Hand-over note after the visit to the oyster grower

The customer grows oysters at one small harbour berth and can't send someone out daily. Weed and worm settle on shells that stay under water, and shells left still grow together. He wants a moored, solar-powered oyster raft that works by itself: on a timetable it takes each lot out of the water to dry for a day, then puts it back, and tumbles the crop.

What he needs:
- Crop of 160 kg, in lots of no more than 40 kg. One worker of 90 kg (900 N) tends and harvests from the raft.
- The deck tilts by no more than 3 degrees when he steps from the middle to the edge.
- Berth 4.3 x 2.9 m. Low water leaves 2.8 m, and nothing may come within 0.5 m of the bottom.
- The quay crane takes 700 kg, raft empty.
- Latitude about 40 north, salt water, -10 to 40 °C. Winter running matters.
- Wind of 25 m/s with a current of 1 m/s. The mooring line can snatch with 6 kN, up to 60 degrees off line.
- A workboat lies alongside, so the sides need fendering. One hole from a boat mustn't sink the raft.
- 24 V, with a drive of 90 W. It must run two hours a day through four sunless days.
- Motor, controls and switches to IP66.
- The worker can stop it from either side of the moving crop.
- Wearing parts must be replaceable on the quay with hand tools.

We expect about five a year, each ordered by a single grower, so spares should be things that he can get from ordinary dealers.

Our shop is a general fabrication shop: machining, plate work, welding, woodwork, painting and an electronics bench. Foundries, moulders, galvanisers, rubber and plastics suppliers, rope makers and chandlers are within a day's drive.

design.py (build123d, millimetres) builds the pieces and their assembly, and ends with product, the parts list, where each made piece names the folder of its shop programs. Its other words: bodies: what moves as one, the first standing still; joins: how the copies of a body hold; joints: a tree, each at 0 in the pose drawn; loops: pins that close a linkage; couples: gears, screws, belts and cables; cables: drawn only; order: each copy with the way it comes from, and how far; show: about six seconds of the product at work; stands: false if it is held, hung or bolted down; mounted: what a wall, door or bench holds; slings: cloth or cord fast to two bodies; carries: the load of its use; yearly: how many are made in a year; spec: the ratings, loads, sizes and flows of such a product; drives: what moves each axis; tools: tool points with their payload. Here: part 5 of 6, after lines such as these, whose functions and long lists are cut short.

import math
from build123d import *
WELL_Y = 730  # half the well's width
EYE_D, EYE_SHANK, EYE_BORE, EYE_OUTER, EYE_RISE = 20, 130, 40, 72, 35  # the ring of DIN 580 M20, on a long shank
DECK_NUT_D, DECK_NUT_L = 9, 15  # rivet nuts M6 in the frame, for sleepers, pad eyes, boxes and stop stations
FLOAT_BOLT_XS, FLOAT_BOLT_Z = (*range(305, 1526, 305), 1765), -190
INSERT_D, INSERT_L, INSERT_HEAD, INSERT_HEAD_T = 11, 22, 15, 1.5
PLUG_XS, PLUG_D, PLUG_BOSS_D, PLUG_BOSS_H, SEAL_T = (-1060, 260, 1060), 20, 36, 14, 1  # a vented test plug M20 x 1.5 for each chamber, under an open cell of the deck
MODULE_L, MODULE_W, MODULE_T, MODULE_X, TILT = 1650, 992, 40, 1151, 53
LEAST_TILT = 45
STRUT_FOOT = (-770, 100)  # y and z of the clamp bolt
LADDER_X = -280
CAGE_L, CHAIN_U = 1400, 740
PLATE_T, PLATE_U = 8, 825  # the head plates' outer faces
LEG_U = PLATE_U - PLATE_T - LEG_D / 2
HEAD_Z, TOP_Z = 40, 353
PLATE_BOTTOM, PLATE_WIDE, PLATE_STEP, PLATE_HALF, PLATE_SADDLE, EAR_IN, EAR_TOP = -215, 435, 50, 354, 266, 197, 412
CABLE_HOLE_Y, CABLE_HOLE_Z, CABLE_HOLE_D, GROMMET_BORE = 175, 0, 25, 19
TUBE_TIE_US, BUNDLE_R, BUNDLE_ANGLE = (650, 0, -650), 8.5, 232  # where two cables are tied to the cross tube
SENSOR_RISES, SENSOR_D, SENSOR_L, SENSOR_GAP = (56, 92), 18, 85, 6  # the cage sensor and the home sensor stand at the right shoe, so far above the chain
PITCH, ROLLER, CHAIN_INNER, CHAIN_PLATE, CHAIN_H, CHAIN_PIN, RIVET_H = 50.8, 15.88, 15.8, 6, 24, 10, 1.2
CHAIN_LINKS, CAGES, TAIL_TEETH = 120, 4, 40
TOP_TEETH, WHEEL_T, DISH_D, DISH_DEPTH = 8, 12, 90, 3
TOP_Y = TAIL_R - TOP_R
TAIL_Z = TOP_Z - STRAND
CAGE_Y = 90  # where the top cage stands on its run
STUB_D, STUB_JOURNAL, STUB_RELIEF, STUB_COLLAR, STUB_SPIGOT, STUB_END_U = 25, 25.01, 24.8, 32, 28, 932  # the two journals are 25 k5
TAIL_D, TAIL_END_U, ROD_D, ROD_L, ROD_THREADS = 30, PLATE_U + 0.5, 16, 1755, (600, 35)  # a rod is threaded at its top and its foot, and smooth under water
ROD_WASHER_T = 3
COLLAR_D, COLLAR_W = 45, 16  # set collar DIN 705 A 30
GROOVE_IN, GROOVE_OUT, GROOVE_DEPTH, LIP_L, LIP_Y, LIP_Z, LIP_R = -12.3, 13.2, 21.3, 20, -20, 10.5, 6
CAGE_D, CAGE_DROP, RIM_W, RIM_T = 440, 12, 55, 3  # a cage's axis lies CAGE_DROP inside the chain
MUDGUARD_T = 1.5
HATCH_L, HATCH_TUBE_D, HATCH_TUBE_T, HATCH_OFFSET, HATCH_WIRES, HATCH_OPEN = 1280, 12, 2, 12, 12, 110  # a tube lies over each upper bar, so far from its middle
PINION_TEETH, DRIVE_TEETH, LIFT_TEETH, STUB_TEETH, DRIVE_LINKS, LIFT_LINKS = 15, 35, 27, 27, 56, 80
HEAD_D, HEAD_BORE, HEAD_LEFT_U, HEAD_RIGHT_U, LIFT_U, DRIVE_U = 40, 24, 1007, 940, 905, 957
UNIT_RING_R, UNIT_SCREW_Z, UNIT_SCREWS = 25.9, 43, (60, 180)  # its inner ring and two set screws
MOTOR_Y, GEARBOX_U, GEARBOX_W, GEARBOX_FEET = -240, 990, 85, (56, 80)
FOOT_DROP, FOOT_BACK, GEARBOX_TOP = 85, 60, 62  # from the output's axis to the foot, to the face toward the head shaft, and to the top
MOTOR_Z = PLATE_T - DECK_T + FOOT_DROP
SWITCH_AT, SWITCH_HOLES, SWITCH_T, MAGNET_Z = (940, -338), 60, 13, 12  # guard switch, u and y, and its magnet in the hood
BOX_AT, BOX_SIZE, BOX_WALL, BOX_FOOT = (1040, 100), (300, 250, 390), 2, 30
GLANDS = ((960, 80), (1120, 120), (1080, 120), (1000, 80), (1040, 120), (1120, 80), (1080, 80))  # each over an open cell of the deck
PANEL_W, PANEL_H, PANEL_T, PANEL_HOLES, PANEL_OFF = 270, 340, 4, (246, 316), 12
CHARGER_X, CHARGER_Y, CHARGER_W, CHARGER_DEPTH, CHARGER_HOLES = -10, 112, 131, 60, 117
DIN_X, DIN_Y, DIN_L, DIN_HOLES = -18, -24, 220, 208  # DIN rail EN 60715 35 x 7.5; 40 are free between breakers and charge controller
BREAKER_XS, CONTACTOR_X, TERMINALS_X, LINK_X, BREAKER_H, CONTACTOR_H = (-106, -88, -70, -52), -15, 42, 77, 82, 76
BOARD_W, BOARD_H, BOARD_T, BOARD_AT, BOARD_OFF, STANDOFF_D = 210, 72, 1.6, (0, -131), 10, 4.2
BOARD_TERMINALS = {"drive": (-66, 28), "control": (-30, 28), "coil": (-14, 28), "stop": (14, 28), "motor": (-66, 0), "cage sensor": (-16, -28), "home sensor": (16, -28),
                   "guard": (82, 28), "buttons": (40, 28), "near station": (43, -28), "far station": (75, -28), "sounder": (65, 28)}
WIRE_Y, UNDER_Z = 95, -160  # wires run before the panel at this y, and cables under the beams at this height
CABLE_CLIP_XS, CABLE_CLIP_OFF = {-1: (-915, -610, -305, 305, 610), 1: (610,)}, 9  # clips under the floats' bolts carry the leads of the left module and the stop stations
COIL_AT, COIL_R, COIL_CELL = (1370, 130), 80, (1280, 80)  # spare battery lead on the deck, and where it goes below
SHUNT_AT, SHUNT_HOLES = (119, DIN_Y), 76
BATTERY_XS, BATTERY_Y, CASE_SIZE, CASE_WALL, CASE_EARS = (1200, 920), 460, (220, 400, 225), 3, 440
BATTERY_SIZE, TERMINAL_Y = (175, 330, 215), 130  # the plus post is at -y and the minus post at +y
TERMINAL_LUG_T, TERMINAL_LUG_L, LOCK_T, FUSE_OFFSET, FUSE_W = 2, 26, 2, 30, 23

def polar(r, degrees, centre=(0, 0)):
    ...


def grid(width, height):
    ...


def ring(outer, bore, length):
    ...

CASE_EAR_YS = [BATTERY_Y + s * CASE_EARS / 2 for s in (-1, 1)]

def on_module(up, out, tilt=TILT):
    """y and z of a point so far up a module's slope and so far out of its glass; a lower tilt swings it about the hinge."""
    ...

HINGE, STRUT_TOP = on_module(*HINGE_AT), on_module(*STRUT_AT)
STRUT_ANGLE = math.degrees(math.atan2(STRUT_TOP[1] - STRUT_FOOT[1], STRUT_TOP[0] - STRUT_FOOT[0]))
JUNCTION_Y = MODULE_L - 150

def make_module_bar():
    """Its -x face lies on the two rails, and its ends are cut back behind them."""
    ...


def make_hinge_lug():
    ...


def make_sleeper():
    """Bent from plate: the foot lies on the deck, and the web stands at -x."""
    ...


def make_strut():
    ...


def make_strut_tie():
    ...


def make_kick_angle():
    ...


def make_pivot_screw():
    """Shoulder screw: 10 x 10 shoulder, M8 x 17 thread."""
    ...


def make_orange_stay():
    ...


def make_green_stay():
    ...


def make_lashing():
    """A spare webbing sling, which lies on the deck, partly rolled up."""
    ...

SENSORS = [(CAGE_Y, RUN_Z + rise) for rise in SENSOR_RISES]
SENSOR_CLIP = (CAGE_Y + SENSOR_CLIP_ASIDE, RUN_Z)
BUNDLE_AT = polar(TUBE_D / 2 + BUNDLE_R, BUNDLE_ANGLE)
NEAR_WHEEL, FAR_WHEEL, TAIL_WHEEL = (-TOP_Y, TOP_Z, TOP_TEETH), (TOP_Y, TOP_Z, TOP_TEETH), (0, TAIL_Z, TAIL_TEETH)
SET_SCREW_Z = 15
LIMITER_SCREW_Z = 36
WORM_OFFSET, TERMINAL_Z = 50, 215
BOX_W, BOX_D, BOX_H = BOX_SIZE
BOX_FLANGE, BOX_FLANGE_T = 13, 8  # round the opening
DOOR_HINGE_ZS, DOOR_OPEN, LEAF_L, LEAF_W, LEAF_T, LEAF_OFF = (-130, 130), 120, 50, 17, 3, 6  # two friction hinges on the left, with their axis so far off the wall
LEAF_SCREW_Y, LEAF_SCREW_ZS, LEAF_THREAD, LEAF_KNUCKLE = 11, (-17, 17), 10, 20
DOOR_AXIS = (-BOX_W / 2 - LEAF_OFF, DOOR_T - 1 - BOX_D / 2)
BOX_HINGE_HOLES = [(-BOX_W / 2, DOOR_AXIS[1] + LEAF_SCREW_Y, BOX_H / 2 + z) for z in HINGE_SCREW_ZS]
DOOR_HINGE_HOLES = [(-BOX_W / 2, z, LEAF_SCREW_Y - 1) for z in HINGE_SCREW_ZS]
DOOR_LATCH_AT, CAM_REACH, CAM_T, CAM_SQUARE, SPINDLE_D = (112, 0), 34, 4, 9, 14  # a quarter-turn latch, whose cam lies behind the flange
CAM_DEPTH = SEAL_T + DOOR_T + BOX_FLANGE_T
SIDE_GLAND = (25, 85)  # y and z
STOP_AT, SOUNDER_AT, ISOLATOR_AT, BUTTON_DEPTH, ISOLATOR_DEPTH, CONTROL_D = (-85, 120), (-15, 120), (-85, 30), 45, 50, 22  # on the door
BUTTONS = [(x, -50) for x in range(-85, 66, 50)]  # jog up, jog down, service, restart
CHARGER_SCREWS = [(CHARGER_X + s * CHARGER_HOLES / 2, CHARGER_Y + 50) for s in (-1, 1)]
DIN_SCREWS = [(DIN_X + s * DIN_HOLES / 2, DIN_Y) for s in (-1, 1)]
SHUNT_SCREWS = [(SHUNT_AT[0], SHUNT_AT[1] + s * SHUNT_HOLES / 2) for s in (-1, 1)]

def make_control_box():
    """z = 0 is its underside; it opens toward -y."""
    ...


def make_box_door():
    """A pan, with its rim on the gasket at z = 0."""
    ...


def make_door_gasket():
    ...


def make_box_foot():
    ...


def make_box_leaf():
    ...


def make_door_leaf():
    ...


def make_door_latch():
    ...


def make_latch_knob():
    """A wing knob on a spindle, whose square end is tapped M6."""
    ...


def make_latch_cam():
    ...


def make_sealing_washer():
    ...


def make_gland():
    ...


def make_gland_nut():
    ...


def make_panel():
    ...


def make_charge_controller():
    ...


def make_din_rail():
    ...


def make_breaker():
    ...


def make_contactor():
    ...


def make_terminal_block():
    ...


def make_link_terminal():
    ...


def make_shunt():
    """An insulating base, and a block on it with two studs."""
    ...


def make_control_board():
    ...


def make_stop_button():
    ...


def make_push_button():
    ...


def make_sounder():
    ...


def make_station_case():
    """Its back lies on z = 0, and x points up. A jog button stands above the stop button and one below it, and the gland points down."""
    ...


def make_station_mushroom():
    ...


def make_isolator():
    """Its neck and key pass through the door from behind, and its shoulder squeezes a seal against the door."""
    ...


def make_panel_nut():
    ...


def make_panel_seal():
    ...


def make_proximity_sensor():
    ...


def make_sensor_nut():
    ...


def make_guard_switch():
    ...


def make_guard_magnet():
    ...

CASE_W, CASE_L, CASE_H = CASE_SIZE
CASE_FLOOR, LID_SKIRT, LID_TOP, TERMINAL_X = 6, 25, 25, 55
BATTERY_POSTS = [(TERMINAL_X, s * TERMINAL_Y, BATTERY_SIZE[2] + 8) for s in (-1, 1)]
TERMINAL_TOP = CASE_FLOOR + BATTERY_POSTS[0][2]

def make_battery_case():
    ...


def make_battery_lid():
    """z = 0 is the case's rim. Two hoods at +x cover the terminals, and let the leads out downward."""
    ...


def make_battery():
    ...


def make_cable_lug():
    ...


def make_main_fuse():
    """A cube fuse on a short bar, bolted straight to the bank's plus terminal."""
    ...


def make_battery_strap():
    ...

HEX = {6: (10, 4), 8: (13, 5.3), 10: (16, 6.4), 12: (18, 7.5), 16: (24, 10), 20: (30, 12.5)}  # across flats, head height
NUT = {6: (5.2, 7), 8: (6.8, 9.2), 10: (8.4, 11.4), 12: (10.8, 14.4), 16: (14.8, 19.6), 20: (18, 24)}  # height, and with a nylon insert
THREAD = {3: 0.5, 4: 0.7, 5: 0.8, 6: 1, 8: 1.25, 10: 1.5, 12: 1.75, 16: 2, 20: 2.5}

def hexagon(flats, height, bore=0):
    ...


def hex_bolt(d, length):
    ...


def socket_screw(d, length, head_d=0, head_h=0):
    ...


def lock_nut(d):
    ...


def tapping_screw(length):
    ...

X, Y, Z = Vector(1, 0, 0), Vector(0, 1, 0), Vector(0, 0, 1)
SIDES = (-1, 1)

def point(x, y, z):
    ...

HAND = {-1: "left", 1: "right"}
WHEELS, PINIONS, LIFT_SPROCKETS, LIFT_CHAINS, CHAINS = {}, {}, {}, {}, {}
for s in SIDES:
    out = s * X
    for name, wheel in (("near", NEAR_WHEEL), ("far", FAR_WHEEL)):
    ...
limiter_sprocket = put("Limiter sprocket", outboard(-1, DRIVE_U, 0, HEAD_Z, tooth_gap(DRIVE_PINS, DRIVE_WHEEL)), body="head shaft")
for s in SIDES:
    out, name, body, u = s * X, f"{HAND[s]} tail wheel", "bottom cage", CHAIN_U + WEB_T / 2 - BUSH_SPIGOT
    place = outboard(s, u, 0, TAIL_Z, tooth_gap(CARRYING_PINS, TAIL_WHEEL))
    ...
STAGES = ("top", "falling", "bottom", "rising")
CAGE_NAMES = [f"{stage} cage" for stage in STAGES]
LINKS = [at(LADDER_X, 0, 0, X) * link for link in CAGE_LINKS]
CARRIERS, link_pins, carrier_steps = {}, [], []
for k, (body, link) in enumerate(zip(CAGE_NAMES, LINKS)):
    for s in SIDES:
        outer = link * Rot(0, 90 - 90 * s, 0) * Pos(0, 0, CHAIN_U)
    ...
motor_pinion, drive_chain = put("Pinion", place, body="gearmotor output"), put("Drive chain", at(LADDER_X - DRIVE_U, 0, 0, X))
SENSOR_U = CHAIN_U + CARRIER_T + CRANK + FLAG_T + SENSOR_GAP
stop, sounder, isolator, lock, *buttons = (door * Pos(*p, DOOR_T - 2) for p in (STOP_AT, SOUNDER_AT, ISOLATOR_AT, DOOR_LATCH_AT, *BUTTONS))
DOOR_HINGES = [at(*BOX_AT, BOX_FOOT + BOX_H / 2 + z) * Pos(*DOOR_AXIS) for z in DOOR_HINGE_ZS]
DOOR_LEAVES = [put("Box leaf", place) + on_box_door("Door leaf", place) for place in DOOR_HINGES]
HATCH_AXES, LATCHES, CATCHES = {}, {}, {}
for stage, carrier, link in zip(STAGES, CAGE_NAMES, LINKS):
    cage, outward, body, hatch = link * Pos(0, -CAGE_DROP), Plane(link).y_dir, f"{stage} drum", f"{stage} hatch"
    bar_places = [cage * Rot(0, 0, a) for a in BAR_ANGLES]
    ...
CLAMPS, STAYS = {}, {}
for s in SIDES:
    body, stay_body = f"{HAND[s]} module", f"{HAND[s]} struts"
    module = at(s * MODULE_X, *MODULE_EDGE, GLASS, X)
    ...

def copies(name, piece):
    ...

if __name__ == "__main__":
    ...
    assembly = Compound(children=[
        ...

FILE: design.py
        *copies("Module bar", make_module_bar()),  # Module bar
        *copies("Strut tie", make_strut_tie()),  # Strut tie
        *copies("Kick angle", make_kick_angle()),  # Kick angle
        *copies("Hinge lug", make_hinge_lug()),  # Hinge lug
        *copies("Sleeper", make_sleeper()),  # Sleeper
        *copies("Strut", make_strut()),  # Strut
        *copies("Pivot screw", make_pivot_screw()),  # Pivot screw
        *copies("Pivot washer", ring(20, 10.5, 1.6)),  # Pivot washer
        *copies("Orange stay", make_orange_stay()),  # Orange stay
        *copies("Green stay", make_green_stay()),  # Green stay
        *copies("Lashing", make_lashing()),  # Lashing
        *copies("Control box", make_control_box()),  # Control box
        *copies("Box door", make_box_door()),  # Box door
        *copies("Door gasket", make_door_gasket()),  # Door gasket
        *copies("Box leaf", make_box_leaf()),  # Box leaf
        *copies("Door leaf", make_door_leaf()),  # Door leaf
        *copies("Door latch", make_door_latch()),  # Door latch
        *copies("Latch knob", make_latch_knob()),  # Latch knob
        *copies("Latch cam", make_latch_cam()),  # Latch cam
        *copies("Box foot", make_box_foot()),  # Box foot
        *copies("Sealing washer", make_sealing_washer()),  # Sealing washer
        *copies("Gland", make_gland()),  # Gland
        *copies("Gland nut", make_gland_nut()),  # Gland nut
        *copies("Panel", make_panel()),  # Panel
        *copies("Charge controller", make_charge_controller()),  # Charge controller
        *copies("DIN rail", make_din_rail()),  # DIN rail
        *copies("Module breaker", make_breaker()),  # Module breaker
        *copies("Drive breaker", make_breaker()),  # Drive breaker
        *copies("Board breaker", make_breaker()),  # Board breaker
        *copies("Contactor", make_contactor()),  # Contactor
        *copies("Terminal block", make_terminal_block()),  # Terminal block
        *copies("Link terminal", make_link_terminal()),  # Link terminal
        *copies("Shunt", make_shunt()),  # Shunt
        *copies("Main fuse", make_main_fuse()),  # Main fuse
        *copies("Cable lug", make_cable_lug()),  # Cable lug
        *copies("Control board", make_control_board()),  # Control board
        *copies("Standoff", ring(STANDOFF_D, 3, BOARD_OFF)),  # Standoff
        *copies("Stop button", make_stop_button()),  # Stop button
        *copies("Push button", make_push_button()),  # Push button
        *copies("Sounder", make_sounder()),  # Sounder
        *copies("Station case", make_station_case()),  # Station case
        *copies("Station mushroom", make_station_mushroom()),  # Station mushroom
        *copies("Isolator", make_isolator()),  # Isolator
        *copies("Panel nut", make_panel_nut()),  # Panel nut
        *copies("Panel seal", make_panel_seal()),  # Panel seal
        *copies("Proximity sensor", make_proximity_sensor()),  # Proximity sensor
        *copies("Sensor nut", make_sensor_nut()),  # Sensor nut
        *copies("Guard switch", make_guard_switch()),  # Guard switch
        *copies("Guard magnet", make_guard_magnet()),  # Guard magnet
        *copies("Battery case", make_battery_case()),  # Battery case
        *copies("Battery lid", make_battery_lid()),  # Battery lid
        *copies("Battery", make_battery()),  # Battery
        *copies("Battery strap", make_battery_strap()),  # Battery strap
        *copies("Bolt M6x12", hex_bolt(6, 12)),  # Bolt M6x12
        *copies("Bolt M6x16", hex_bolt(6, 16)),  # Bolt M6x16
        *copies("Bolt M6x50", hex_bolt(6, 50)),  # Bolt M6x50
        *copies("Bolt M6x55", hex_bolt(6, 55)),  # Bolt M6x55
        *copies("Bolt M6x80", hex_bolt(6, 80)),  # Bolt M6x80
        *copies("Bolt M8x12", hex_bolt(8, 12)),  # Bolt M8x12
        *copies("Bolt M8x16", hex_bolt(8, 16)),  # Bolt M8x16
        *copies("Bolt M8x20", hex_bolt(8, 20)),  # Bolt M8x20
        *copies("Bolt M8x25", hex_bolt(8, 25)),  # Bolt M8x25
        *copies("Bolt M8x30", hex_bolt(8, 30)),  # Bolt M8x30
        *copies("Bolt M8x40", hex_bolt(8, 40)),  # Bolt M8x40
        *copies("Bolt M8x65", hex_bolt(8, 65)),  # Bolt M8x65
        *copies("Bolt M10x25", hex_bolt(10, 25)),  # Bolt M10x25
        *copies("Bolt M10x65", hex_bolt(10, 65)),  # Bolt M10x65
        *copies("Bolt M12x90", hex_bolt(12, 90)),  # Bolt M12x90
        *copies("Cap screw M3x8", socket_screw(3, 8, 5.5, 3)),  # Cap screw M3x8
        *copies("Cap screw M4x6", socket_screw(4, 6, 7, 4)),  # Cap screw M4x6
        *copies("Cap screw M4x8", socket_screw(4, 8, 7, 4)),  # Cap screw M4x8
        *copies("Cap screw M4x12", socket_screw(4, 12, 7, 4)),  # Cap screw M4x12
        *copies("Cap screw M4x20", socket_screw(4, 20, 7, 4)),  # Cap screw M4x20
        *copies("Cap screw M12x40", socket_screw(12, 40, 18, 12)),  # Cap screw M12x40
        *copies("Set screw M6x10", socket_screw(6, 10)),  # Set screw M6x10
        *copies("Set screw M8x8", socket_screw(8, 8)),  # Set screw M8x8
        *copies("Set screw M8x12", socket_screw(8, 12)),  # Set screw M8x12
        *copies("Lock nut M6", lock_nut(6)),  # Lock nut M6
        *copies("Lock nut M8", lock_nut(8)),  # Lock nut M8
        *copies("Lock nut M10", lock_nut(10)),  # Lock nut M10
        *copies("Lock nut M12", lock_nut(12)),  # Lock nut M12
        *copies("Lock nut M16", lock_nut(16)),  # Lock nut M16
        *copies("Lock nut M20", lock_nut(20)),  # Lock nut M20
        *copies("Nut M8", hexagon(HEX[8][0], NUT[8][0], 8)),  # Nut M8
        *copies("Nut M16", hexagon(HEX[16][0], NUT[16][0], 16)),  # Nut M16
        *copies("Washer M6", ring(12, 6.4, 1.6)),  # Washer M6
        *copies("Washer M8", ring(16, 8.4, 1.6)),  # Washer M8
        *copies("Washer M10", ring(20, 10.5, 2)),  # Washer M10
        *copies("Washer M20", ring(37, 21, 3)),  # Washer M20
        *copies("Large washer M6", ring(18, 6.4, 1.6)),  # Large washer M6
        *copies("Large washer M8", ring(24, 8.4, 2)),  # Large washer M8
        *copies("Large washer M16", ring(50, 17, ROD_WASHER_T)),  # Large washer M16
        *copies("Mudguard washer", ring(30, 6.4, MUDGUARD_T)),  # Mudguard washer
        *copies("Lock washer", ring(13.5, 8.7, LOCK_T)),  # Lock washer
        *copies("Tapping screw 6.3x22", tapping_screw(22)),  # Tapping screw 6.3x22
        *copies("Tapping screw 6.3x45", tapping_screw(45)),  # Tapping screw 6.3x45
        *copies("Tapping screw 6.3x55", tapping_screw(55)),  # Tapping screw 6.3x55
    ])

# ================================================================ The product
AL_SHEET, AL_BAR, STAINLESS = "aluminium 5052-H32", "aluminium 6061-T6", "stainless steel 316"
MODULE = "framed solar panel 32 V 300 W, 1650 x 992 x 40, 60 cells"
GEARMOTOR = "worm gear motor 24 V 90 W, 1800 rpm, gearhead 18:1, worm gearbox 30:1, 3.3 rpm, 70 N m, spring-applied brake, double-lip seals, IP66"
LIMITER = "rustproof friction torque limiter, set to 70 N m, with stainless sprocket 10B-1, 35 teeth, bore 40"
DRIVE_CHAIN = "roller chain 10B-1, simplex, stainless with hardened pins, working load 1.03 kN"
CARRYING_CHAIN = "roller chain with the pitch and rollers of C2080, acetal links 6 x 24 on 10 mm stainless pins, working load 1.8 kN, 120 pitches, extended pins on every thirtieth link"
SLIDER = "round tensioner slider for 10B-1, 51 mm, polyethylene on a stainless bush for M10"
STATION = "control station with a latching emergency stop, 1 NC, and two push buttons, 1 NO, 24 V 10 A, IP66 and IP67"
DOOR_HINGE = "torque hinge 50 x 34, 1.5 N m, with a stop at 120 degrees, stainless A4"
DOOR_LATCH = "quarter-turn latch with wing knob, 22 mm hole, sealed, IP66"
BEARING_UNIT = "four-bolt flange bearing, shaft 40, self-aligning stainless insert SUC208 in a polymer housing"


def made(name, material, finish, **more):
    return {"folder": name.lower().replace(" ", "_"), "material": material, "finish": finish, **more}


def bought(name, material, finish, grams, **more):
    return {"bought": name, "material": material, "finish": finish, "grams": grams, **more}


def standard(name, material=STAINLESS):
    return {"bought": name, "material": material, "finish": "stainless steel"}


def thread(d, start, end, pitch=None, male=False):
    return {"male": male, "d": d, "pitch": pitch or THREAD[d], "from": list(start), "to": list(end)}


BOX_THREADS, DOOR_THREADS = ([thread(4, (x, y, z), (x + LEAF_THREAD, y, z)) for x, y, z in points] for points in (BOX_HINGE_HOLES, DOOR_HINGE_HOLES))
BOX_THREADS += [thread(6, (x, BOX_D / 2 - BOX_WALL - PANEL_OFF, BOX_H / 2 + z), (x, BOX_D / 2 - BOX_WALL, BOX_H / 2 + z)) for x, z in grid(*PANEL_HOLES)]
PIECES = {
    "Side band": made("Side band", AL_SHEET, "#9aa5ab paint"),
    "Inner band": made("Inner band", AL_SHEET, "#9aa5ab paint"),
    "End band": made("End band", AL_SHEET, "#9aa5ab paint"),
    "Short band": made("Short band", AL_SHEET, "#9aa5ab paint"),
    "Drive bed": made("Drive bed", AL_SHEET, "#9aa5ab paint"),
    "Drive tray": made("Drive tray", AL_SHEET, "#9aa5ab paint"),
    "Guard tray": made("Guard tray", AL_SHEET, "#9aa5ab paint"),
    "Tray end": made("Tray end", AL_SHEET, "#9aa5ab paint"),
    "Notch band": made("Notch band", AL_BAR, "#9aa5ab paint"),
    "Clamp strip": made("Clamp strip", AL_BAR, "#9aa5ab paint"),
    "Crossbeam": made("Crossbeam", AL_BAR, "#9aa5ab paint"),
    "Sleeper beam": made("Sleeper beam", AL_BAR, "#9aa5ab paint"),
    "End beam": made("End beam", AL_BAR, "#9aa5ab paint"),
    "Notch beam": made("Notch beam", AL_BAR, "#9aa5ab paint"),
    "Ladder beam": made("Ladder beam", AL_BAR, "#9aa5ab paint"),
    "Station post": made("Station post", AL_BAR, "#9aa5ab paint"),
    "Post cap": bought("ribbed plug for square tube 40 x 40 x 2", "LDPE", "black plastic", 11),
    "Post tie": bought("cable tie 8 x 200, weatherproof", "PA6", "black plastic", 2.5, flexible=True),
    "Beam sleeve": made("Beam sleeve", AL_BAR, "#9aa5ab paint"),
    "Joist": made("Joist", AL_BAR, "#9aa5ab paint"),
    "Sleeper joist": made("Sleeper joist", AL_BAR, "#9aa5ab paint"),
    "Eye joist": made("Eye joist", AL_BAR, "#9aa5ab paint"),
    "Battery joist": made("Battery joist", AL_BAR, "#9aa5ab paint"),
    "Box joist": made("Box joist", AL_BAR, "#9aa5ab paint"),
    "Lifting pocket": made("Lifting pocket", AL_BAR, "#9aa5ab paint"),
    "Pocket pin": made("Pocket pin", AL_BAR, "#9aa5ab paint"),
    "Lifting lug": made("Lifting lug", AL_SHEET, "#9aa5ab paint"),
    "Eye block": made("Eye block", AL_BAR, "#9aa5ab paint"),
    "Jack lug": made("Jack lug", AL_BAR, "#9aa5ab paint"),
    "Ladder shim": made("Ladder shim", AL_SHEET, "aluminium"),
    "Ladder packer": made("Ladder packer", AL_SHEET, "aluminium"),
    "Deck nut": bought("thin-head blind rivet nut M6, stainless A4", "stainless steel 316", "stainless steel", 4, threads=[thread(6, (0, 0, 0), (0, 0, -DECK_NUT_L))]),
    "Pull loop": bought("webbing strap 30 mm, tied in a loop", "fabric", "#f2622a fabric", 8, flexible=True),
    "Mooring eye": bought("long-shank collar eye bolt M20 x 130, 1200 kg, stainless A4", "stainless steel 316", "stainless steel", 670, threads=[thread(EYE_D, (0, 0, -EYE_SHANK), (0, 0, 0), male=True)]),
    "Float shell": made("Float shell", AL_SHEET, "#ecedf1 paint"),
    "Float lid": made("Float lid", AL_SHEET, "#ecedf1 paint"),
    "End lid": made("End lid", AL_SHEET, "#ecedf1 paint"),
    "Bulkhead": made("Bulkhead", AL_SHEET, "aluminium"),
    "Float end": made("Float end", AL_SHEET, "#c4c8cf paint"),
    "Recess wall": made("Recess wall", AL_SHEET, "#c4c8cf paint"),
    "Recess shelf": made("Recess shelf", AL_SHEET, "#c4c8cf paint"),
    "Plug boss": made("Plug boss", AL_BAR, "#ecedf1 paint", threads=[thread(PLUG_D, (0, 0, PLUG_BOSS_H), (0, 0, 0), 1.5)]),
    "Float insert": bought("closed-end blind rivet nut M8, sealed, stainless A4", "stainless steel 316", "stainless steel", 11, threads=[thread(8, (0, 0, 0), (0, 0, 2 - INSERT_L))]),
    "Float shim": made("Float shim", AL_SHEET, "aluminium"),
    "Test plug": bought("membrane vent plug M20 x 1.5 with hexagon socket, nylon, IP68", "PA6", "white plastic", 10, threads=[thread(PLUG_D, (0, 0, -12), (0, 0, 0), 1.5, True)]),
    "Sealing ring": bought("flat gasket 20 x 24 x 1.25, EPDM, drawn squeezed", "rubber EPDM", "black rubber", 0.2),
    "Side deck": bought("moulded dock grating 40 x 40 x 30, polypropylene, sawn to 1200 x 470", "PP", "#77736f plastic", 4200),
    "Drive deck": bought("moulded dock grating 40 x 40 x 30, polypropylene, sawn to 2400 x 650", "PP", "#c9c5bd plastic", 9500),
    "Notch deck": bought("moulded dock grating 40 x 40 x 30, polypropylene, sawn to 2400 x 1110", "PP", "#c9c5bd plastic", 15000),
    "Deck spacer": bought("round spacer 20 x 30, bore 6.6", "PA6-GF30", "#77736f plastic", 11),
    "Deck disc": bought("hold-down washer for grating, 6.6 x 50 x 3", "PA6-GF30", "#77736f plastic", 8),
    "Mid rail": made("Mid rail", "PVC", "#35363b plastic"),
    "Corner rail": made("Corner rail", "PVC", "#35363b plastic"),
    "Short rail": made("Short rail", "PVC", "#35363b plastic"),
    "End rail": made("End rail", "PVC", "#35363b plastic"),
    "Pad eye": bought("diamond pad eye 104 x 66, two holes 80 apart, stainless A4", "stainless steel 316", "stainless steel", 140),
    "Head plate": made("Head plate", AL_SHEET, "#7d8286 paint"),
    "Sensor plate": made("Sensor plate", AL_SHEET, "#7d8286 paint"),
    "Tail plate": made("Tail plate", AL_SHEET, "#7d8286 paint"),
    "Cross tube": made("Cross tube", AL_BAR, "aluminium"),
    "Leg": made("Leg", AL_BAR, "#7d8286 paint"),
    "Rung": made("Rung", AL_BAR, "#7d8286 paint"),
    "Rung bush": made("Rung bush", "HDPE", "black plastic"),
    "Ladder tie": made("Ladder tie", AL_BAR, "#7d8286 paint"),
    "Brace": made("Brace", AL_BAR, "#7d8286 paint"),
    "Knee brace": made("Knee brace", AL_BAR, "#7d8286 paint"),
    "Hood post": made("Hood post", AL_BAR, "#7d8286 paint"),
    "Guard post": made("Guard post", AL_BAR, "#7d8286 paint"),
    "Shoe post": made("Shoe post", AL_BAR, "#7d8286 paint"),
    "Slider bracket": made("Slider bracket", AL_SHEET, "#7d8286 paint"),
    "Chain guide": made("Chain guide", "HDPE", "black plastic"),
    "Chain shoe": made("Chain shoe", "HDPE", "black plastic"),
    "Shoe block": made("Shoe block", "HDPE", "black plastic"),
    "Grommet": bought("rubber grommet for a 25 mm hole, bore 19, 8 mm panel", "rubber EPDM", "black rubber", 3),
    "Tube tie": bought("cable tie 8 x 450, weatherproof", "PA6", "black plastic", 5, flexible=True),
    "Cable clip": bought("cushioned P-clip 13 mm, for M8, stainless A4", "stainless steel 316", "stainless steel", 9),
    "Anode": bought("disc anode 70 mm, aluminium alloy", "aluminium", "aluminium", 160),
    "Head shaft": made("Head shaft", STAINLESS, "stainless steel"),
    "Head key": bought("parallel key DIN6885 A 12 x 8 x 32, stainless A4", "stainless steel 316", "stainless steel", 22),
    "Limiter key": bought("parallel key DIN6885 A 12 x 8 x 56, stainless A4", "stainless steel 316", "stainless steel", 40),
    "Bearing unit housing": bought(BEARING_UNIT, "PBT-GF30 with a stainless insert", "white plastic", 750),
    "Bearing unit inner ring": bought(BEARING_UNIT, "stainless steel 420", "stainless steel", 279, threads=[thread(8, (*polar(UNIT_RING_R, a), UNIT_SCREW_Z), (*polar(HEAD_D / 2, a), UNIT_SCREW_Z)) for a in UNIT_SCREWS]),
    "Bearing housing": made("Bearing housing", AL_BAR, "aluminium"),
    "Bearing outer ring": standard("BEARING 6205", "stainless steel 420"),
    "Bearing inner ring": standard("BEARING 6205", "stainless steel 420"),
    "Bearing spacer": made("Bearing spacer", AL_BAR, "aluminium"),
    "Collar seal": bought("rotary shaft seal 32 x 52 x 7, type A, nbr, stainless spring", "rubber NBR", "black rubber", 19),
    "Shaft seal": bought("rotary shaft seal 25 x 52 x 7, type A, nbr, stainless spring", "rubber NBR", "black rubber", 22),
    "Stub shaft": made("Stub shaft", STAINLESS, "stainless steel"),
    "Top wheel": made("Top wheel", STAINLESS, "grey steel"),
    "Circlip": bought("shaft circlip DIN 471 25 x 1.2, groove 23.9 x 1.3", "stainless spring steel 301", "stainless steel", 2),
    "Stub key": bought("parallel key DIN6885 A 8 x 7 x 25, stainless A4", "stainless steel 316", "stainless steel", 10),
    "Pinion": bought("sprocket 10B-1, 15 teeth, bore 25, keyway 8", "stainless steel 304", "stainless steel", 560, threads=[thread(6, (28.5, 0, SET_SCREW_Z), (STUB_D / 2, 0, SET_SCREW_Z))]),
    "Lift pinion": bought("sprocket 10B-1, 27 teeth, bore 25, keyway 8", "stainless steel 304", "stainless steel", 1540, threads=[thread(6, (35, 0, SET_SCREW_Z), (STUB_D / 2, 0, SET_SCREW_Z))]),
    "Lift sprocket": bought("sprocket 10B-1, 27 teeth, bore 40, keyway 12", "stainless steel 304", "stainless steel", 1710, threads=[thread(8, (40, 0, SET_SCREW_Z), (HEAD_D / 2, 0, SET_SCREW_Z))]),
    "Torque limiter": bought(LIMITER, "stainless steel 304", "stainless steel", 2800, threads=[thread(8, (40, 0, LIMITER_SCREW_Z), (HEAD_D / 2, 0, LIMITER_SCREW_Z))]),
    "Limiter sprocket": bought(LIMITER, "stainless steel 304", "stainless steel", 1510),
    "Lift chain": bought(f"{DRIVE_CHAIN}, {LIFT_LINKS} pitches", "stainless steel 304", "grey steel", 1210),
    "Chain slider": bought(SLIDER, "HDPE", "black plastic", 28),
    "Slider bush": bought(SLIDER, "stainless steel 316", "stainless steel", 117),
    "Drive chain": bought(f"{DRIVE_CHAIN}, {DRIVE_LINKS} pitches", "stainless steel 304", "grey steel", 845),
    "Gearmotor case": bought(GEARMOTOR, "aluminium", "#2f7f78 paint", 7800, threads=[thread(8, (y, -FOOT_DROP, GEARBOX_W / 2 + u), (y, 16 - FOOT_DROP, GEARBOX_W / 2 + u)) for u, y in grid(*GEARBOX_FEET)]),
    "Gearmotor output": bought(GEARMOTOR, "stainless steel 420", "stainless steel", 1100),
    "Hood wrap": made("Hood wrap", AL_SHEET, "#5c6064 paint"),
    "Guard wrap": made("Guard wrap", AL_SHEET, "#5c6064 paint"),
    "Hood cover": made("Hood cover", AL_SHEET, "#5c6064 paint"),
    "Hood cheek": made("Hood cheek", AL_SHEET, "#5c6064 paint"),
    "Tail shaft": made("Tail shaft", STAINLESS, "stainless steel", threads=[thread(ROD_D, (0, TAIL_D / 2, s * LEG_U), (0, -TAIL_D / 2, s * LEG_U)) for s in SIDES]),
    "Shaft cap": made("Shaft cap", STAINLESS, "stainless steel"),
    "Tail wheel": made("Tail wheel", "HDPE", "black plastic"),
    "Tail bush": made("Tail bush", "acetal (POM)", "white plastic"),
    "Shaft collar": bought("set collar DIN705 A 30 x 45 x 16, stainless A4", "stainless steel 316", "stainless steel", 110, threads=[thread(8, (COLLAR_D / 2, 0, COLLAR_W / 2), (TAIL_D / 2, 0, COLLAR_W / 2))]),
    "Thrust washer": bought("thrust washer 30.5 x 54 x 2, PTFE", "PTFE", "white plastic", 7),
    "Tension rod": made("Tension rod", STAINLESS, "stainless steel", threads=[thread(ROD_D, (0, 0, a), (0, 0, b), male=True) for a, b in ((0, -ROD_THREADS[0]), (-ROD_L, ROD_THREADS[1] - ROD_L))]),
    "Rod spring": made("Rod spring", "stainless steel 304", "stainless steel"),
    "Spring seat": made("Spring seat", "HDPE", "black plastic"),
    "Tail spool": made("Tail spool", "HDPE", "black plastic"),
    "Carrying chain": bought(CARRYING_CHAIN, "acetal (POM)", "#26282b plastic", 6570),
    "Carrier half": made("Carrier half", "acetal (POM)", "black plastic"),
    "Carrier seat": made("Carrier seat", "acetal (POM)", "black plastic"),
    "Trunnion plate": made("Trunnion plate", STAINLESS, "stainless steel"),
    "Trunnion": made("Trunnion", STAINLESS, "stainless steel"),
    "Link pin ends": bought(CARRYING_CHAIN, "stainless steel 316", "stainless steel", 6),
    "Home flag": made("Home flag", AL_SHEET, "aluminium"),
    "Count flag": made("Count flag", AL_SHEET, "aluminium"),
    "Cage rim": made("Cage rim", AL_SHEET, "#d9dbdd paint"),
    "Cage end": made("Cage end", AL_SHEET, "#2b2c2e paint"),
    "Cage boss": made("Cage boss", AL_BAR, "#2b2c2e paint"),
    "Cage bush": made("Cage bush", "acetal (POM)", "black plastic"),
    "Roller post": made("Roller post", AL_BAR, "#2b2c2e paint"),
    "Cage roller": made("Cage roller", "HDPE", "black plastic"),
    "Cage bar": made("Cage bar", AL_BAR, "#2b2c2e paint"),
    "Cage mesh": bought("extruded oyster mesh, 24 mm pitch, cut to 1392 x 1010", "HDPE", "#1d1f21 plastic", 980, flexible=True),
    "Cage hatch": bought("extruded oyster mesh, 24 mm pitch, cut to 1280 x 290", "HDPE", "#1d1f21 plastic", 260, flexible=True),
    "Cage ties": bought("releasable cable ties 8 mm, set of five", "PA6", "black plastic", 8, flexible=True),
    "Hatch tube": made("Hatch tube", AL_BAR, "#d9dbdd paint"),
    "Hatch rib": made("Hatch rib", AL_SHEET, "#2b2c2e paint"),
    "Hatch knuckle": made("Hatch knuckle", AL_BAR, "#2b2c2e paint"),
    "Latch lug": made("Latch lug", AL_SHEET, "#2b2c2e paint"),
    "Latch pin": bought("detent pin 6 x 10 with ring, stainless A4", "stainless steel 316", "stainless steel", 7),
    "Hatch ties": bought("cable ties 8 mm, weatherproof, set of six", "PA6", "black plastic", 8, flexible=True),
    "Module frame": bought(MODULE, "aluminium 6063-T6", "#1b1c20 paint", 2700),
    "Module seal": bought(MODULE, "silicone", "white rubber", 150),
    "Module laminate": bought(MODULE, "glass", "#f2f4f7 paint", 14550),
    "Module cells": bought(MODULE, "silicon", "#1a1f3c paint", 800),
    "Junction box": bought(MODULE, "PC", "black plastic", 300),
    "Left module rail": made("Left module rail", AL_BAR, "#dde2e6 paint"),
    "Right module rail": made("Right module rail", AL_BAR, "#dde2e6 paint"),
    "Module bar": made("Module bar", AL_BAR, "#dde2e6 paint"),
    "Strut tie": made("Strut tie", AL_BAR, "aluminium"),
    "Kick angle": made("Kick angle", AL_BAR, "aluminium"),
    "Hinge lug": made("Hinge lug", AL_SHEET, "#dde2e6 paint"),
    "Sleeper": made("Sleeper", AL_SHEET, "aluminium"),
    "Strut": made("Strut", AL_SHEET, "aluminium"),
    "Pivot screw": bought("shoulder screw 10 x 10, thread M8 x 17, stainless A4", "stainless steel 316", "stainless steel", 22, threads=[thread(8, (0, 0, -27), (0, 0, -10), male=True)]),
    "Pivot washer": bought("nylon washer 10.5 x 20 x 1.6", "PA6", "white plastic", 0.4),
    "Orange stay": bought("ratchet strap 38 mm, polyester webbing", "fabric", "#f2622a fabric", 700),
    "Green stay": bought("ratchet strap 38 mm, polyester webbing, green", "fabric", "#2fb58a fabric", 700),
    "Lashing": bought("webbing sling 50 mm", "fabric", "#c9b08a fabric", 150),
    "Control box": bought("enclosure 300 x 390 x 250, powder-coated aluminium, IP66", "aluminium", "#c5d0d8 paint", 2900, threads=BOX_THREADS),
    "Box door": bought("enclosure door 300 x 390, powder-coated aluminium", "aluminium", "#c5d0d8 paint", 1200, threads=DOOR_THREADS),
    "Door gasket": bought("enclosure gasket, EPDM foam 3 thick, drawn squeezed", "foam", "black rubber", 20),
    "Box leaf": bought(DOOR_HINGE, "stainless steel 316", "stainless steel", 40),
    "Door leaf": bought(DOOR_HINGE, "stainless steel 316", "stainless steel", 30),
    "Door latch": bought(DOOR_LATCH, "PA6-GF30", "black plastic", 11, threads=[thread(CONTROL_D, (0, 0, 0.1 - CAM_DEPTH), (0, 0, 0), 1.5, True)]),
    "Latch knob": bought(DOOR_LATCH, "stainless steel 316", "stainless steel", 80, threads=[thread(6, (0, 0, 0.5 - CAM_DEPTH - CAM_T), (0, 0, 14 - CAM_DEPTH - CAM_T))]),
    "Latch cam": bought("cam 34 x 4 for a quarter-turn latch, stainless A4", "stainless steel 316", "stainless steel", 22),
    "Box foot": bought("sealing spacer 50 x 30, bore 6.6, hard EPDM", "rubber EPDM", "black rubber", 70),
    "Sealing washer": bought("flat gasket 6.3 x 14 x 1.25, EPDM, drawn squeezed", "rubber EPDM", "black rubber", 0.2),
    "Gland": bought("marine dome gland M20 x 1.5, black polyamide, with inserts for one or two cables, IP68", "PA6", "black plastic", 10, threads=[thread(20, (0, 0, -10), (0, 0, 0), 1.5, True)]),
    "Gland nut": bought("gland locknut M20 x 1.5, nylon", "PA6", "black plastic", 2, threads=[thread(20, (0, 0, 0), (0, 0, 6), 1.5)]),
    "Panel": made("Panel", AL_SHEET, "aluminium", threads=[thread(4, (*p, PANEL_T), (*p, 0)) for p in (*CHARGER_SCREWS, *DIN_SCREWS, *SHUNT_SCREWS)]),
    "Charge controller": bought("MPPT solar charge controller 100 V 20 A, for 24 V batteries", "ABS", "#1f6fc0 plastic", 650),
    "DIN rail": bought("DIN rail EN 60715 35 x 7.5, 220 long", "galvanised steel DX51D", "zinc steel", 75),
    "Module breaker": bought("DC circuit breaker 15 A 250 V, one pole, for DIN rail", "PA6 V0", "white plastic", 110),
    "Drive breaker": bought("DC circuit breaker 10 A 60 V, one pole, for DIN rail", "PA6 V0", "white plastic", 110),
    "Board breaker": bought("DC circuit breaker 2 A 60 V, one pole, for DIN rail", "PA6 V0", "white plastic", 110),
    "Contactor": bought("contactor 25 A DC, coil 24 V 3 W, for DIN rail", "PA6 V0", "grey plastic", 480),
    "Terminal block": bought("busbar terminal block 2 x 7 ways, 100 A, for DIN rail", "PA6 V0", "#d8cfa8 plastic", 160),
    "Link terminal": bought("feed-through terminal block 6 mm2, 41 A 800 V, for DIN rail", "PA6 V0", "#d8cfa8 plastic", 15),
    "Shunt": bought("battery monitor 24 V with its 50 A shunt, read by radio", "brass", "brass", 120),
    "Main fuse": bought("battery terminal fuse 40 A 58 V on its bar, for an M8 post", "copper", "red plastic", 70),
    "Cable lug": bought("cable lug 10 mm2, M8, tinned", "copper", "tin", 6),
    "Control board": made("Control board", "FR4", "green"),
    "Standoff": standard("STANDOFF M3x10"),
    "Stop button": bought("sealed emergency stop button, 22 mm, latching, 1 NC, 24 V 10 A, IP66", "PA6", "red plastic", 50, threads=[thread(CONTROL_D, (0, 0, -14), (0, 0, 0), 1.5, True)]),
    "Push button": bought("sealed push button, 22 mm, 1 NO, 24 V 2 A, IP66", "PA6", "black plastic", 30, threads=[thread(CONTROL_D, (0, 0, -14), (0, 0, 0), 1.5, True)]),
    "Sounder": bought("flashing sounder, 22 mm, 24 V 0.03 A, 90 dB, IP66", "PC", "#e08a00 plastic", 30, threads=[thread(CONTROL_D, (0, 0, -14), (0, 0, 0), 1.5, True)]),
    "Station case": bought(STATION, "PC", "grey plastic", 330),
    "Station mushroom": bought(STATION, "PA6", "red plastic", 30),
    "Isolator": bought("battery isolator switch 100 A 48 V, covered studs, 22 mm hole, IP66", "PA6", "black plastic", 130, threads=[thread(CONTROL_D, (0, 0, -BOX_WALL), (0, 0, 10), 1.5, True)]),
    "Panel nut": bought("fixing nut M22 x 1.5, nylon", "PA6", "black plastic", 2, threads=[thread(CONTROL_D, (0, 0, 0), (0, 0, 5), 1.5)]),
    "Panel seal": bought("flat gasket 22 x 29 x 1.25, EPDM, drawn squeezed", "rubber EPDM", "black rubber", 0.4),
    "Proximity sensor": bought("inductive proximity sensor M18, flush, 10 mm range on all metals, PNP, 10 to 30 V, IP66 and IP68", "stainless steel 316", "stainless steel", 70, threads=[thread(SENSOR_D, (0, 0, 0), (0, 0, SENSOR_L - 12), 1, True)]),
    "Sensor nut": bought("thin nut M18 x 1, stainless A4", "stainless steel 316", "stainless steel", 8, threads=[thread(SENSOR_D, (0, 0, 0), (0, 0, 4), 1)]),
    "Guard switch": bought("reed guard switch 24 V 0.5 A, closes within 15 mm of its magnet, IP66 and IP67", "PBT-GF30", "#e0b400 plastic", 60),
    "Guard magnet": bought("coded actuator for a reed guard switch, two holes M4", "PBT-GF30", "#e0b400 plastic", 50, threads=[thread(4, (s * SWITCH_HOLES / 2, 0, 0), (s * SWITCH_HOLES / 2, 0, SWITCH_T)) for s in SIDES]),
    "Battery case": bought("marine battery box, group 31", "PP", "#1c1d20 plastic", 1000),
    "Battery lid": bought("vented lid for a marine battery box, group 31", "PP", "#26272b plastic", 500),

    "Battery": bought("sealed lead-acid battery 12 V 100 Ah, M8 terminals", "lead", "#2a3f8f plastic", 29000, threads=[thread(8, (x, y, z), (x, y, z - 12)) for x, y, z in BATTERY_POSTS]),
    "Battery strap": bought("hold-down strap 38 mm, webbing", "fabric", "black fabric", 60),
    "Bolt M6x12": standard("ISO4017 M6x12"),
    "Bolt M6x16": standard("ISO4017 M6x16"),
    "Bolt M6x50": standard("ISO4017 M6x50"),
    "Bolt M6x55": standard("ISO4017 M6x55"),
    "Bolt M6x80": standard("ISO4017 M6x80"),
    "Bolt M8x12": standard("ISO4017 M8x12"),
    "Bolt M8x16": standard("ISO4017 M8x16"),
    "Bolt M8x20": standard("ISO4017 M8x20"),
    "Bolt M8x25": standard("ISO4017 M8x25"),
    "Bolt M8x30": standard("ISO4017 M8x30"),
    "Bolt M8x40": standard("ISO4017 M8x40"),
    "Bolt M8x65": standard("ISO4017 M8x65"),
    "Bolt M10x25": standard("ISO4017 M10x25"),
    "Bolt M10x65": standard("ISO4017 M10x65"),
    "Bolt M12x90": standard("ISO4017 M12x90"),
    "Cap screw M3x8": standard("ISO4762 M3x8"),
    "Cap screw M4x6": standard("ISO4762 M4x6"),
    "Cap screw M4x8": standard("ISO4762 M4x8"),
    "Cap screw M4x12": standard("ISO4762 M4x12"),
    "Cap screw M4x20": standard("ISO4762 M4x20"),
    "Cap screw M12x40": standard("ISO4762 M12x40"),
    "Set screw M6x10": standard("ISO4026 M6x10"),
    "Set screw M8x8": standard("ISO4026 M8x8"),
    "Set screw M8x12": standard("ISO4026 M8x12"),
    "Lock nut M6": standard("ISO7040 M6"),
    "Lock nut M8": standard("ISO7040 M8"),
    "Lock nut M10": standard("ISO7040 M10"),
    "Lock nut M12": standard("ISO7040 M12"),
    "Lock nut M16": standard("ISO7040 M16"),
    "Lock nut M20": standard("ISO7040 M20"),
    "Nut M8": standard("ISO4032 M8"),
    "Nut M16": standard("ISO4032 M16"),
    "Washer M6": standard("ISO7089 M6"),
    "Washer M8": standard("ISO7089 M8"),
    "Washer M10": standard("ISO7089 M10"),
    "Washer M20": standard("ISO7089 M20"),
    "Large washer M6": bought("large washer ISO7093 M6, 18 x 1.6, stainless A4", "stainless steel 316", "stainless steel", 2.8),
    "Large washer M8": bought("large washer ISO7093 M8, 24 x 2, stainless A4", "stainless steel 316", "stainless steel", 6),
    "Large washer M16": bought("large washer ISO7093 M16, 50 x 3, stainless A4", "stainless steel 316", "stainless steel", 41),
    "Mudguard washer": bought("mudguard washer M6, 30 x 1.5, stainless A4", "stainless steel 316", "stainless steel", 8),
    "Lock washer": bought("wedge-locking washer pair M8, 8.7 x 13.5 x 2, stainless A4", "stainless steel 316", "stainless steel", 1.3),
    "Tapping screw 6.3x22": standard("TAPPING 6.3x22"),
    "Tapping screw 6.3x45": standard("TAPPING 6.3x45"),
    "Tapping screw 6.3x55": standard("TAPPING 6.3x55"),
}

# The head shaft and the loop are endless. A joint can't follow the chain round its corners, so the ranges below
# are one stroke of the loop: the top cage's level run between its two wheels
STROKE = (-TOP_Y + PITCH + LIP_L / 2 - CAGE_Y, TOP_Y - PITCH - LIP_L / 2 - CAGE_Y)
LIFT_RATIO = LIFT_TEETH / STUB_TEETH
TRAVEL = LIFT_RATIO * TOP_TEETH * PITCH / 360  # mm of chain for a degree of the head shaft: 0.58 m/min at 1.43 rpm
HEAD_RANGE = [round(s / TRAVEL) for s in STROKE]
CAGE_RANGE = [a * TRAVEL for a in HEAD_RANGE]


def hinge(name, x, y, z, on="raft", axis=(-1, 0, 0), **more):
    return {"name": name, "type": "hinge", "on": on, "moves": name, "at": point(x, y, z), "axis": list(axis), **more}


def chain(follows, drive, between, belt, ratio):
    return {"follows": follows, "drive": drive, "between": between, "belt": belt[0], "ratio": ratio}


JOINTS = [hinge("head shaft", LADDER_X, 0, HEAD_Z, range=HEAD_RANGE), hinge("gearmotor output", LADDER_X - GEARBOX_U, MOTOR_Y, MOTOR_Z),
          hinge("tail wheels", LADDER_X, 0, TAIL_Z, moves="bottom cage")]
COUPLES = [chain("gearmotor output", "head shaft", motor_pinion + limiter_sprocket, drive_chain, DRIVE_TEETH / PINION_TEETH),
           chain("tail wheels", "right near wheel", WHEELS["right tail wheel"] + WHEELS["right near wheel"], CHAINS[1], TOP_TEETH / TAIL_TEETH)]
LOOPS = []
for s in SIDES:
    near, far, x = f"{HAND[s]} near wheel", f"{HAND[s]} far wheel", LADDER_X + s * CHAIN_U
    JOINTS += [hinge(near, x, *NEAR_WHEEL[:2]), hinge(far, x, *FAR_WHEEL[:2]),
               hinge(f"{HAND[s]} module", s * MODULE_X, *HINGE, axis=(1, 0, 0), range=[LEAST_TILT - TILT, 0], holds_by=CLAMPS[s]),
               hinge(f"{HAND[s]} struts", s * MODULE_X, *STRUT_TOP, on=f"{HAND[s]} module", axis=(1, 0, 0))]
    COUPLES += [chain(near, "head shaft", PINIONS[s] + LIFT_SPROCKETS[s], LIFT_CHAINS[s], LIFT_RATIO),
                chain(far, "tail wheels", WHEELS[far] + WHEELS[f"{HAND[s]} tail wheel"], CHAINS[s], TAIL_TEETH / TOP_TEETH)]
    LOOPS.append({"between": [f"{HAND[s]} struts", "raft"], "type": "slot", "at": point(s * MODULE_X, *STRUT_FOOT), "axis": [1, 0, 0], "along": [0, *polar(1, STRUT_ANGLE)]})
CAGE_CENTRES = [list((link * Pos(0, -CAGE_DROP)).position) for link in LINKS]
for name, centre, way in zip(CAGE_NAMES, CAGE_CENTRES, (Y, -Z, None, Z)):
    if way:
        JOINTS.append({"name": name, "type": "slide", "on": "raft", "moves": name, "at": centre, "axis": list(way), "range": CAGE_RANGE})
        COUPLES.append(chain(name, "left near wheel", CARRIERS[name, -1] + WHEELS["left near wheel"], CHAINS[-1], TRAVEL / LIFT_RATIO))
BELOW_FLOATS = {"rising": HEAD_RANGE[0], "falling": HEAD_RANGE[1]}  # beside a float a hatch has no room to open
for stage, carrier, link in zip(STAGES, CAGE_NAMES, LINKS):
    body, pins = f"{stage} drum", [f"{stage} {HAND[s]} pin" for s in SIDES]
    swing = 10.5 if stage == "bottom" else 0.45  # its crop swings a drum until its rollers meet the chains, which curve away at a wheel
    JOINTS.append({"name": body, "type": "hinge", "on": carrier, "moves": body, "at": list(link.position), "axis": [1, 0, 0], "range": [-swing, swing], "holds_by": "load"})
    JOINTS += [{"name": pin, "type": "slide", "on": body, "moves": pin, "at": LATCHES[stage, s], "axis": [s, 0, 0], "range": [0, 25], "comes_out": True} for s, pin in zip(SIDES, pins)]
    JOINTS.append({"name": f"{stage} hatch", "type": "hinge", "on": body, "moves": f"{stage} hatch", "at": HATCH_AXES[stage], "axis": [1, 0, 0], "range": [0, HATCH_OPEN], "holds_by": CATCHES[stage],
                   "after": {**dict.fromkeys(pins, 25), "head shaft": BELOW_FLOATS.get(stage, 0)}})
JOINTS += [{"name": "box door", "type": "hinge", "on": "raft", "moves": "box door", "at": list(DOOR_HINGES[0].position), "axis": [0, 0, -1], "range": [0, DOOR_OPEN],
            "holds_by": DOOR_LEAVES[0], "after": {"door latch": 90}},
           {"name": "door latch", "type": "hinge", "on": "box door", "moves": "door latch", "at": list(lock.position), "axis": [0, 1, 0]}]


def cable(d, colour, corners, r=None, body="raft", moving=2):
    """A cable through corners that are rounded to r. So many of its first runs move with body."""
    corners = [Vector(point(*p)) for p in corners]
    runs = [b - a for a, b in zip(corners, corners[1:])]
    ways, room = [run.normalized() for run in runs], [run.length / 2 for run in runs]
    room[0], room[-1] = 1.9 * room[0], 1.9 * room[-1]
    marks = [(0, corners[0], ways[0])]
    for k in range(1, len(runs)):
        reach = min((r or 4 * d) * math.tan(math.radians(ways[k - 1].get_angle(ways[k])) / 2), room[k - 1], room[k])
        marks += [(k - 0.5, corners[k] - ways[k - 1] * reach, ways[k - 1]), (k, corners[k] + ways[k] * reach, ways[k])]
    marks.append((len(runs), corners[-1], ways[-1]))
    marks = [mark for mark, after in zip(marks, marks[1:]) if (mark[1] - after[1]).length > 0.2] + marks[-1:]
    return {"d": d, "finish": colour, "through": [[body if k < moving else "raft", [round(v, 2) for v in p], [round(v, 4) for v in way]] for k, p, way in marks]}


def on_panel(x, y, depth, facing=0):
    """A terminal's place in the raft, from its place on the panel; it faces up (1), down (-1) or to the front."""
    return (BOX_AT[0] + x, BOX_AT[1] + BOX_D / 2 - BOX_WALL - PANEL_OFF - PANEL_T - depth, BOX_FOOT + BOX_H / 2 + y, facing)


def on_door(place, depth, x=0):
    return (BOX_AT[0] + place[0] + x, BOX_AT[1] - BOX_D / 2 + depth, BOX_FOOT + BOX_H / 2 + place[1], 0)


def before(terminal, d, y=WIRE_Y):
    """The last corners of a lead of diameter d, which comes from the front, and enters its terminal straight."""
    x, depth, z, facing = terminal
    turn = z + facing * (3 * d + 6)
    return [(x, y, turn), *([(x, depth, turn)] if facing else []), (x, depth, z)]


def wire(d, colour, start, end, y=WIRE_Y):
    return cable(d, colour, [*before(start, d, y)[::-1], *before(end, d, y)], 3.2 * d)


def beside(corners, by, way=(1, 1, 1)):
    return [tuple(v + by * w for v, w in zip(p, way)) for p in corners]


def door_wire(place, d, colour, start, end, y):
    """A lead to a control hangs down beside the hinges, in this place of a loom, which twists as the door opens."""
    loom = (BOX_AT[0] - BOX_W / 2 + BOX_FLANGE + 6 + 7.5 * (place % 3), BOX_AT[1] + DOOR_AXIS[1] + 20 + 7.5 * (place // 3))
    top, bottom = BOX_FOOT + BOX_H - 32, BOX_FOOT + 40
    return cable(d, colour, [*before(end, d, y)[::-1], (end[0], y, top), (*loom, top), (*loom, bottom), (loom[0], WIRE_Y + 10, bottom), *before(start, d, WIRE_Y + 10)], 3.2 * d, "box door", 3.5)


RED, BLACK, ROPE = "red plastic", "black rubber", "#ecebe4 fabric"
BREAKER_TOPS, BREAKER_FEET = ([on_panel(x, DIN_Y + k * BREAKER_H / 2, 32, k) for x in BREAKER_XS] for k in (1, -1))
CONTACTOR_IN, CONTACTOR_OUT, CONTACTOR_COIL = (on_panel(CONTACTOR_X + x, DIN_Y + k * CONTACTOR_H / 2, 42, k) for x, k in ((-10, -1), (-10, 1), (15, -1)))
PLUS_BAR, MINUS_BAR = ([on_panel(TERMINALS_X + x, DIN_Y + k * 13, 48) for x in range(-24, 25, 8)] for k in (1, -1))
CHARGER = [on_panel(CHARGER_X + dx, CHARGER_Y - 55, 13, -1) for dx in (-25, -15, -5, 5)]  # string plus and minus, battery plus and minus
SERIES_LINK = [on_panel(LINK_X, DIN_Y + k * 13, 48) for k in SIDES]
MODULE_ENDS = [(BREAKER_FEET[0], SERIES_LINK[0]), (SERIES_LINK[1], BREAKER_FEET[1])]  # where each module's plus and minus end
SHUNT_STUDS = [on_panel(SHUNT_AT[0], SHUNT_AT[1] + k * 20, 28) for k in SIDES]
ISOLATOR_STUDS = [on_door(ISOLATOR_AT, ISOLATOR_DEPTH, k * 12) for k in SIDES]
BOARD_PLUGS = {name: on_panel(BOARD_AT[0] + x, BOARD_AT[1] + y, BOARD_OFF - PANEL_T + BOARD_T + 12) for name, (x, y) in BOARD_TERMINALS.items()}
PV_GLAND, MINUS_GLAND, PLUS_GLAND, MOTOR_GLAND, SENSOR_GLAND, GUARD_GLAND, STATION_GLAND = GLANDS
LEFT_PLATE, RIGHT_PLATE = LADDER_X - PLATE_U, LADDER_X + PLATE_U

# Rails: the two modules are in series, 64 V 9.4 A (55 V at 60 C, 88 V open in frost); through a 15 A breaker in each pole they feed
#   one 100 V 20 A charge controller, and that the busbars.
#   24 V bank: two 12 V 100 Ah batteries, the first's minus linked to the second's plus; to the busbars through the 40 A fuse on its plus, and the monitor's shunt in its minus.
#   The isolator lies between the plus busbar and both load breakers: it cuts bank and modules off the machine, and leaves the charge controller on the bank.
#   24 V drive: 10 A breaker, contactor, board terminal "drive". 24 V control: 2 A breaker, monitor and board terminal "control"; 5 V 0.05 A from the board's regulator.
# Motor, 24 V 4.7 A: a bridge of four MOSFETs on the board ramps it up and down, and chops at 9 A. Brake, 24 V 0.4 A: a transistor on the drive rail. Both by the 10 mm four-core cable.
# Cage sensor and home sensor: two divided inputs, by a 4 mm three-core cable each.
# The door's stop button, the two stations' and the guard switch: in series with the contactor's coil, 24 V 0.13 A; each cuts the motor and sets the brake.
# Jog up, jog down, service and restart buttons: four 5 V inputs, by a 3 mm two-core cable each; a station's stop and jog buttons by a 6 mm five-core cable.
# Sounder, 24 V 0.03 A: a transistor on the control rail, by a 3 mm two-core cable.
CABLES = []
for k, s in enumerate(SIDES):  # the modules' leads run down the laminate, with a bight for the tilt
    x = s * MODULE_X
    lead = [(x, *on_module(JUNCTION_Y - 50, -19)), (x, *on_module(330, -19)), (x, *on_module(230, -130)), (x + 60, -900, 6)]
    if s < 0:
        lead += [(x + 150, 20 - WELL_Y, 6), *((v, CABLE_CLIP_OFF - 1.2 - WELL_Y, UNDER_Z + 1.2) for v in (x + 150, PV_GLAND[0])), (*PV_GLAND, UNDER_Z), (*PV_GLAND, 100)]
    else:
        spare = [(COIL_AT[0] + a * COIL_R, COIL_AT[1] - 30 - 9 * n, 105 + b * COIL_R * 0.9) for n, (a, b) in enumerate(((1, -1), (1, 1), (-1, 1), (-1, -1), (1, -1), (1, 1)))]
        lead += [(x + 60, -380, 6), (x + 150, -60, 6), *spare, (x + 130, *SIDE_GLAND), (BOX_AT[0], *SIDE_GLAND)]
    for by, terminal in zip((-2, 2), MODULE_ENDS[k]):
        CABLES.append(cable(5.5, BLACK, beside(lead, by) + before(terminal, 5.5), 22 if s < 0 else 70, f"{HAND[s]} module"))
for k, (colour, bar) in enumerate(((RED, PLUS_BAR), (BLACK, MINUS_BAR))):
    CABLES += [wire(4, colour, BREAKER_TOPS[k], CHARGER[k]), wire(5, colour, CHARGER[2 + k], bar[2 + k])]


def from_battery(k, end):
    """From the lug or fuse on a battery's plus (-1) or minus post, over the case's rim and down out of its hood."""
    reach, beside_post, height = (FUSE_W / 2, FUSE_OFFSET, 11) if (k, end) == (0, -1) else (TERMINAL_LUG_L, 0, 4)
    x, y, z = BATTERY_XS[k], BATTERY_Y + end * TERMINAL_Y + beside_post, TERMINAL_TOP + height
    return [(x + TERMINAL_X + reach, y, z), (x + CASE_W / 2 + 15, y, z), (x + CASE_W / 2 + 15, y, UNDER_Z if (k, end) == (1, 1) else 4)]


coil = [(*polar(COIL_R, -90 * k, COIL_AT), 6 + 2 * k) for k in range(-1, 8)]
link = [(x + CASE_W / 2 + reach, CASE_EAR_YS[1] + 35, 4) for x, reach in zip(BATTERY_XS, (15, 40))]
CABLES += [cable(7, RED, [*from_battery(0, -1), *coil, (*COIL_CELL, 40), (*COIL_CELL, UNDER_Z), (*PLUS_GLAND, UNDER_Z), (*PLUS_GLAND, 110), *before(PLUS_BAR[6], 7, 120)], 22),
           cable(7, BLACK, [*from_battery(0, 1), *link, *from_battery(1, -1)[::-1]], 22),
           cable(7, BLACK, [*from_battery(1, 1), (*MINUS_GLAND, UNDER_Z), (*MINUS_GLAND, 100), *before(SHUNT_STUDS[0], 7, 125)], 22),
           wire(7, BLACK, SHUNT_STUDS[1], MINUS_BAR[6], 120), wire(4, BLACK, MINUS_BAR[0], BOARD_PLUGS["drive"], 100),
           wire(4, RED, BREAKER_FEET[2], CONTACTOR_IN, 115), wire(4, RED, CONTACTOR_OUT, BOARD_PLUGS["drive"]),
           wire(3, RED, BREAKER_FEET[3], BOARD_PLUGS["control"], 130), wire(2, RED, BREAKER_FEET[3], on_panel(*SHUNT_AT, 14), 108), wire(5, BLACK, BOARD_PLUGS["coil"], CONTACTOR_COIL, 115)]
DOOR_LEADS = [(7, RED, BREAKER_TOPS[2], ISOLATOR_STUDS[0], 65), (7, RED, PLUS_BAR[0], ISOLATOR_STUDS[1], 50), (4, RED, BREAKER_TOPS[3], ISOLATOR_STUDS[0], 58),
              (5, BLACK, BOARD_PLUGS["stop"], on_door(STOP_AT, BUTTON_DEPTH - SEAL_T), 50), (3, BLACK, BOARD_PLUGS["sounder"], on_door(SOUNDER_AT, BUTTON_DEPTH - SEAL_T), 40),
              *[(3, BLACK, BOARD_PLUGS["buttons"], on_door(p, BUTTON_DEPTH - SEAL_T), 45 - 4 * k) for k, p in enumerate(BUTTONS)]]
CABLES += [door_wire(place, *lead) for place, lead in enumerate(DOOR_LEADS)]


def from_board(name, gland, by=0):
    """From a terminal on the board, down through its gland and the deck."""
    terminal, x, y = BOARD_PLUGS[name], gland[0] + by, gland[1]
    return [terminal[:3], (x, y, terminal[2]), (x, y, UNDER_Z)]


def across_ladder(offset):
    """Up behind the right ladder beam, through both head plates, and from tie to tie along the cross tube, inside the cages' path."""
    y, z = BUNDLE_AT[0], HEAD_Z + BUNDLE_AT[1]
    corners = [*((RIGHT_PLATE + 100, CABLE_HOLE_Y, height) for height in (UNDER_Z, CABLE_HOLE_Z)), (RIGHT_PLATE - 50, CABLE_HOLE_Y, CABLE_HOLE_Z), (RIGHT_PLATE - 70, 0, z - 25)]
    for u in TUBE_TIE_US:
        corners += [(LADDER_X + u + 30, y, z), (LADDER_X + u - 30, y, z), (LADDER_X + u + TUBE_TIE_US[-1] / 2, y, z - 40)]
    corners[-1:] = [(LEFT_PLATE + 75, y - 25, z), (LEFT_PLATE + 45, -CABLE_HOLE_Y, CABLE_HOLE_Z), (LEFT_PLATE - 35, -CABLE_HOLE_Y, CABLE_HOLE_Z)]
    return beside(corners, offset, (0.6, *polar(1, BUNDLE_ANGLE + 90)))


terminal_box = (LADDER_X - GEARBOX_U - GEARBOX_W / 2, MOTOR_Y + 9, MOTOR_Z + TERMINAL_Z - 30)
round_slider = [(LEFT_PLATE - 35, -320, 25), (LEFT_PLATE - 35, -320, 165), (LADDER_X - DRIVE_U, -320, 165), (LADDER_X - DRIVE_U, terminal_box[1], 165), (*terminal_box[:2], 165)]
CABLES += [cable(10, BLACK, [*from_board("motor", MOTOR_GLAND), *across_ladder(3.2), *round_slider, terminal_box], 32),
           cable(6, BLACK, [*from_board("guard", GUARD_GLAND), *across_ladder(-5.2), (LEFT_PLATE - 30, SWITCH_AT[1], -15), (LADDER_X - SWITCH_AT[0] + SWITCH_HOLES / 2 + 9, SWITCH_AT[1], -15)])]
for name, by, (y, z) in zip(("cage sensor", "home sensor"), (-2.5, 2.5), SENSORS):
    riser, clipped = (RIGHT_PLATE + 100, CABLE_HOLE_Y + 20 + by), (RIGHT_PLATE + CABLE_CLIP_OFF, SENSOR_CLIP[0] + UNDER_Z - FLOAT_BOLT_Z + by)
    CABLES.append(cable(4, BLACK, [*from_board(name, SENSOR_GLAND, by), (*riser, UNDER_Z), (*riser, 150), (*clipped, PLATE_SADDLE), (*clipped, z),
                                   (RIGHT_PLATE + 75, clipped[1], z), (RIGHT_PLATE + 75, y, z), (LADDER_X + SENSOR_U + SENSOR_L, y, z)]))
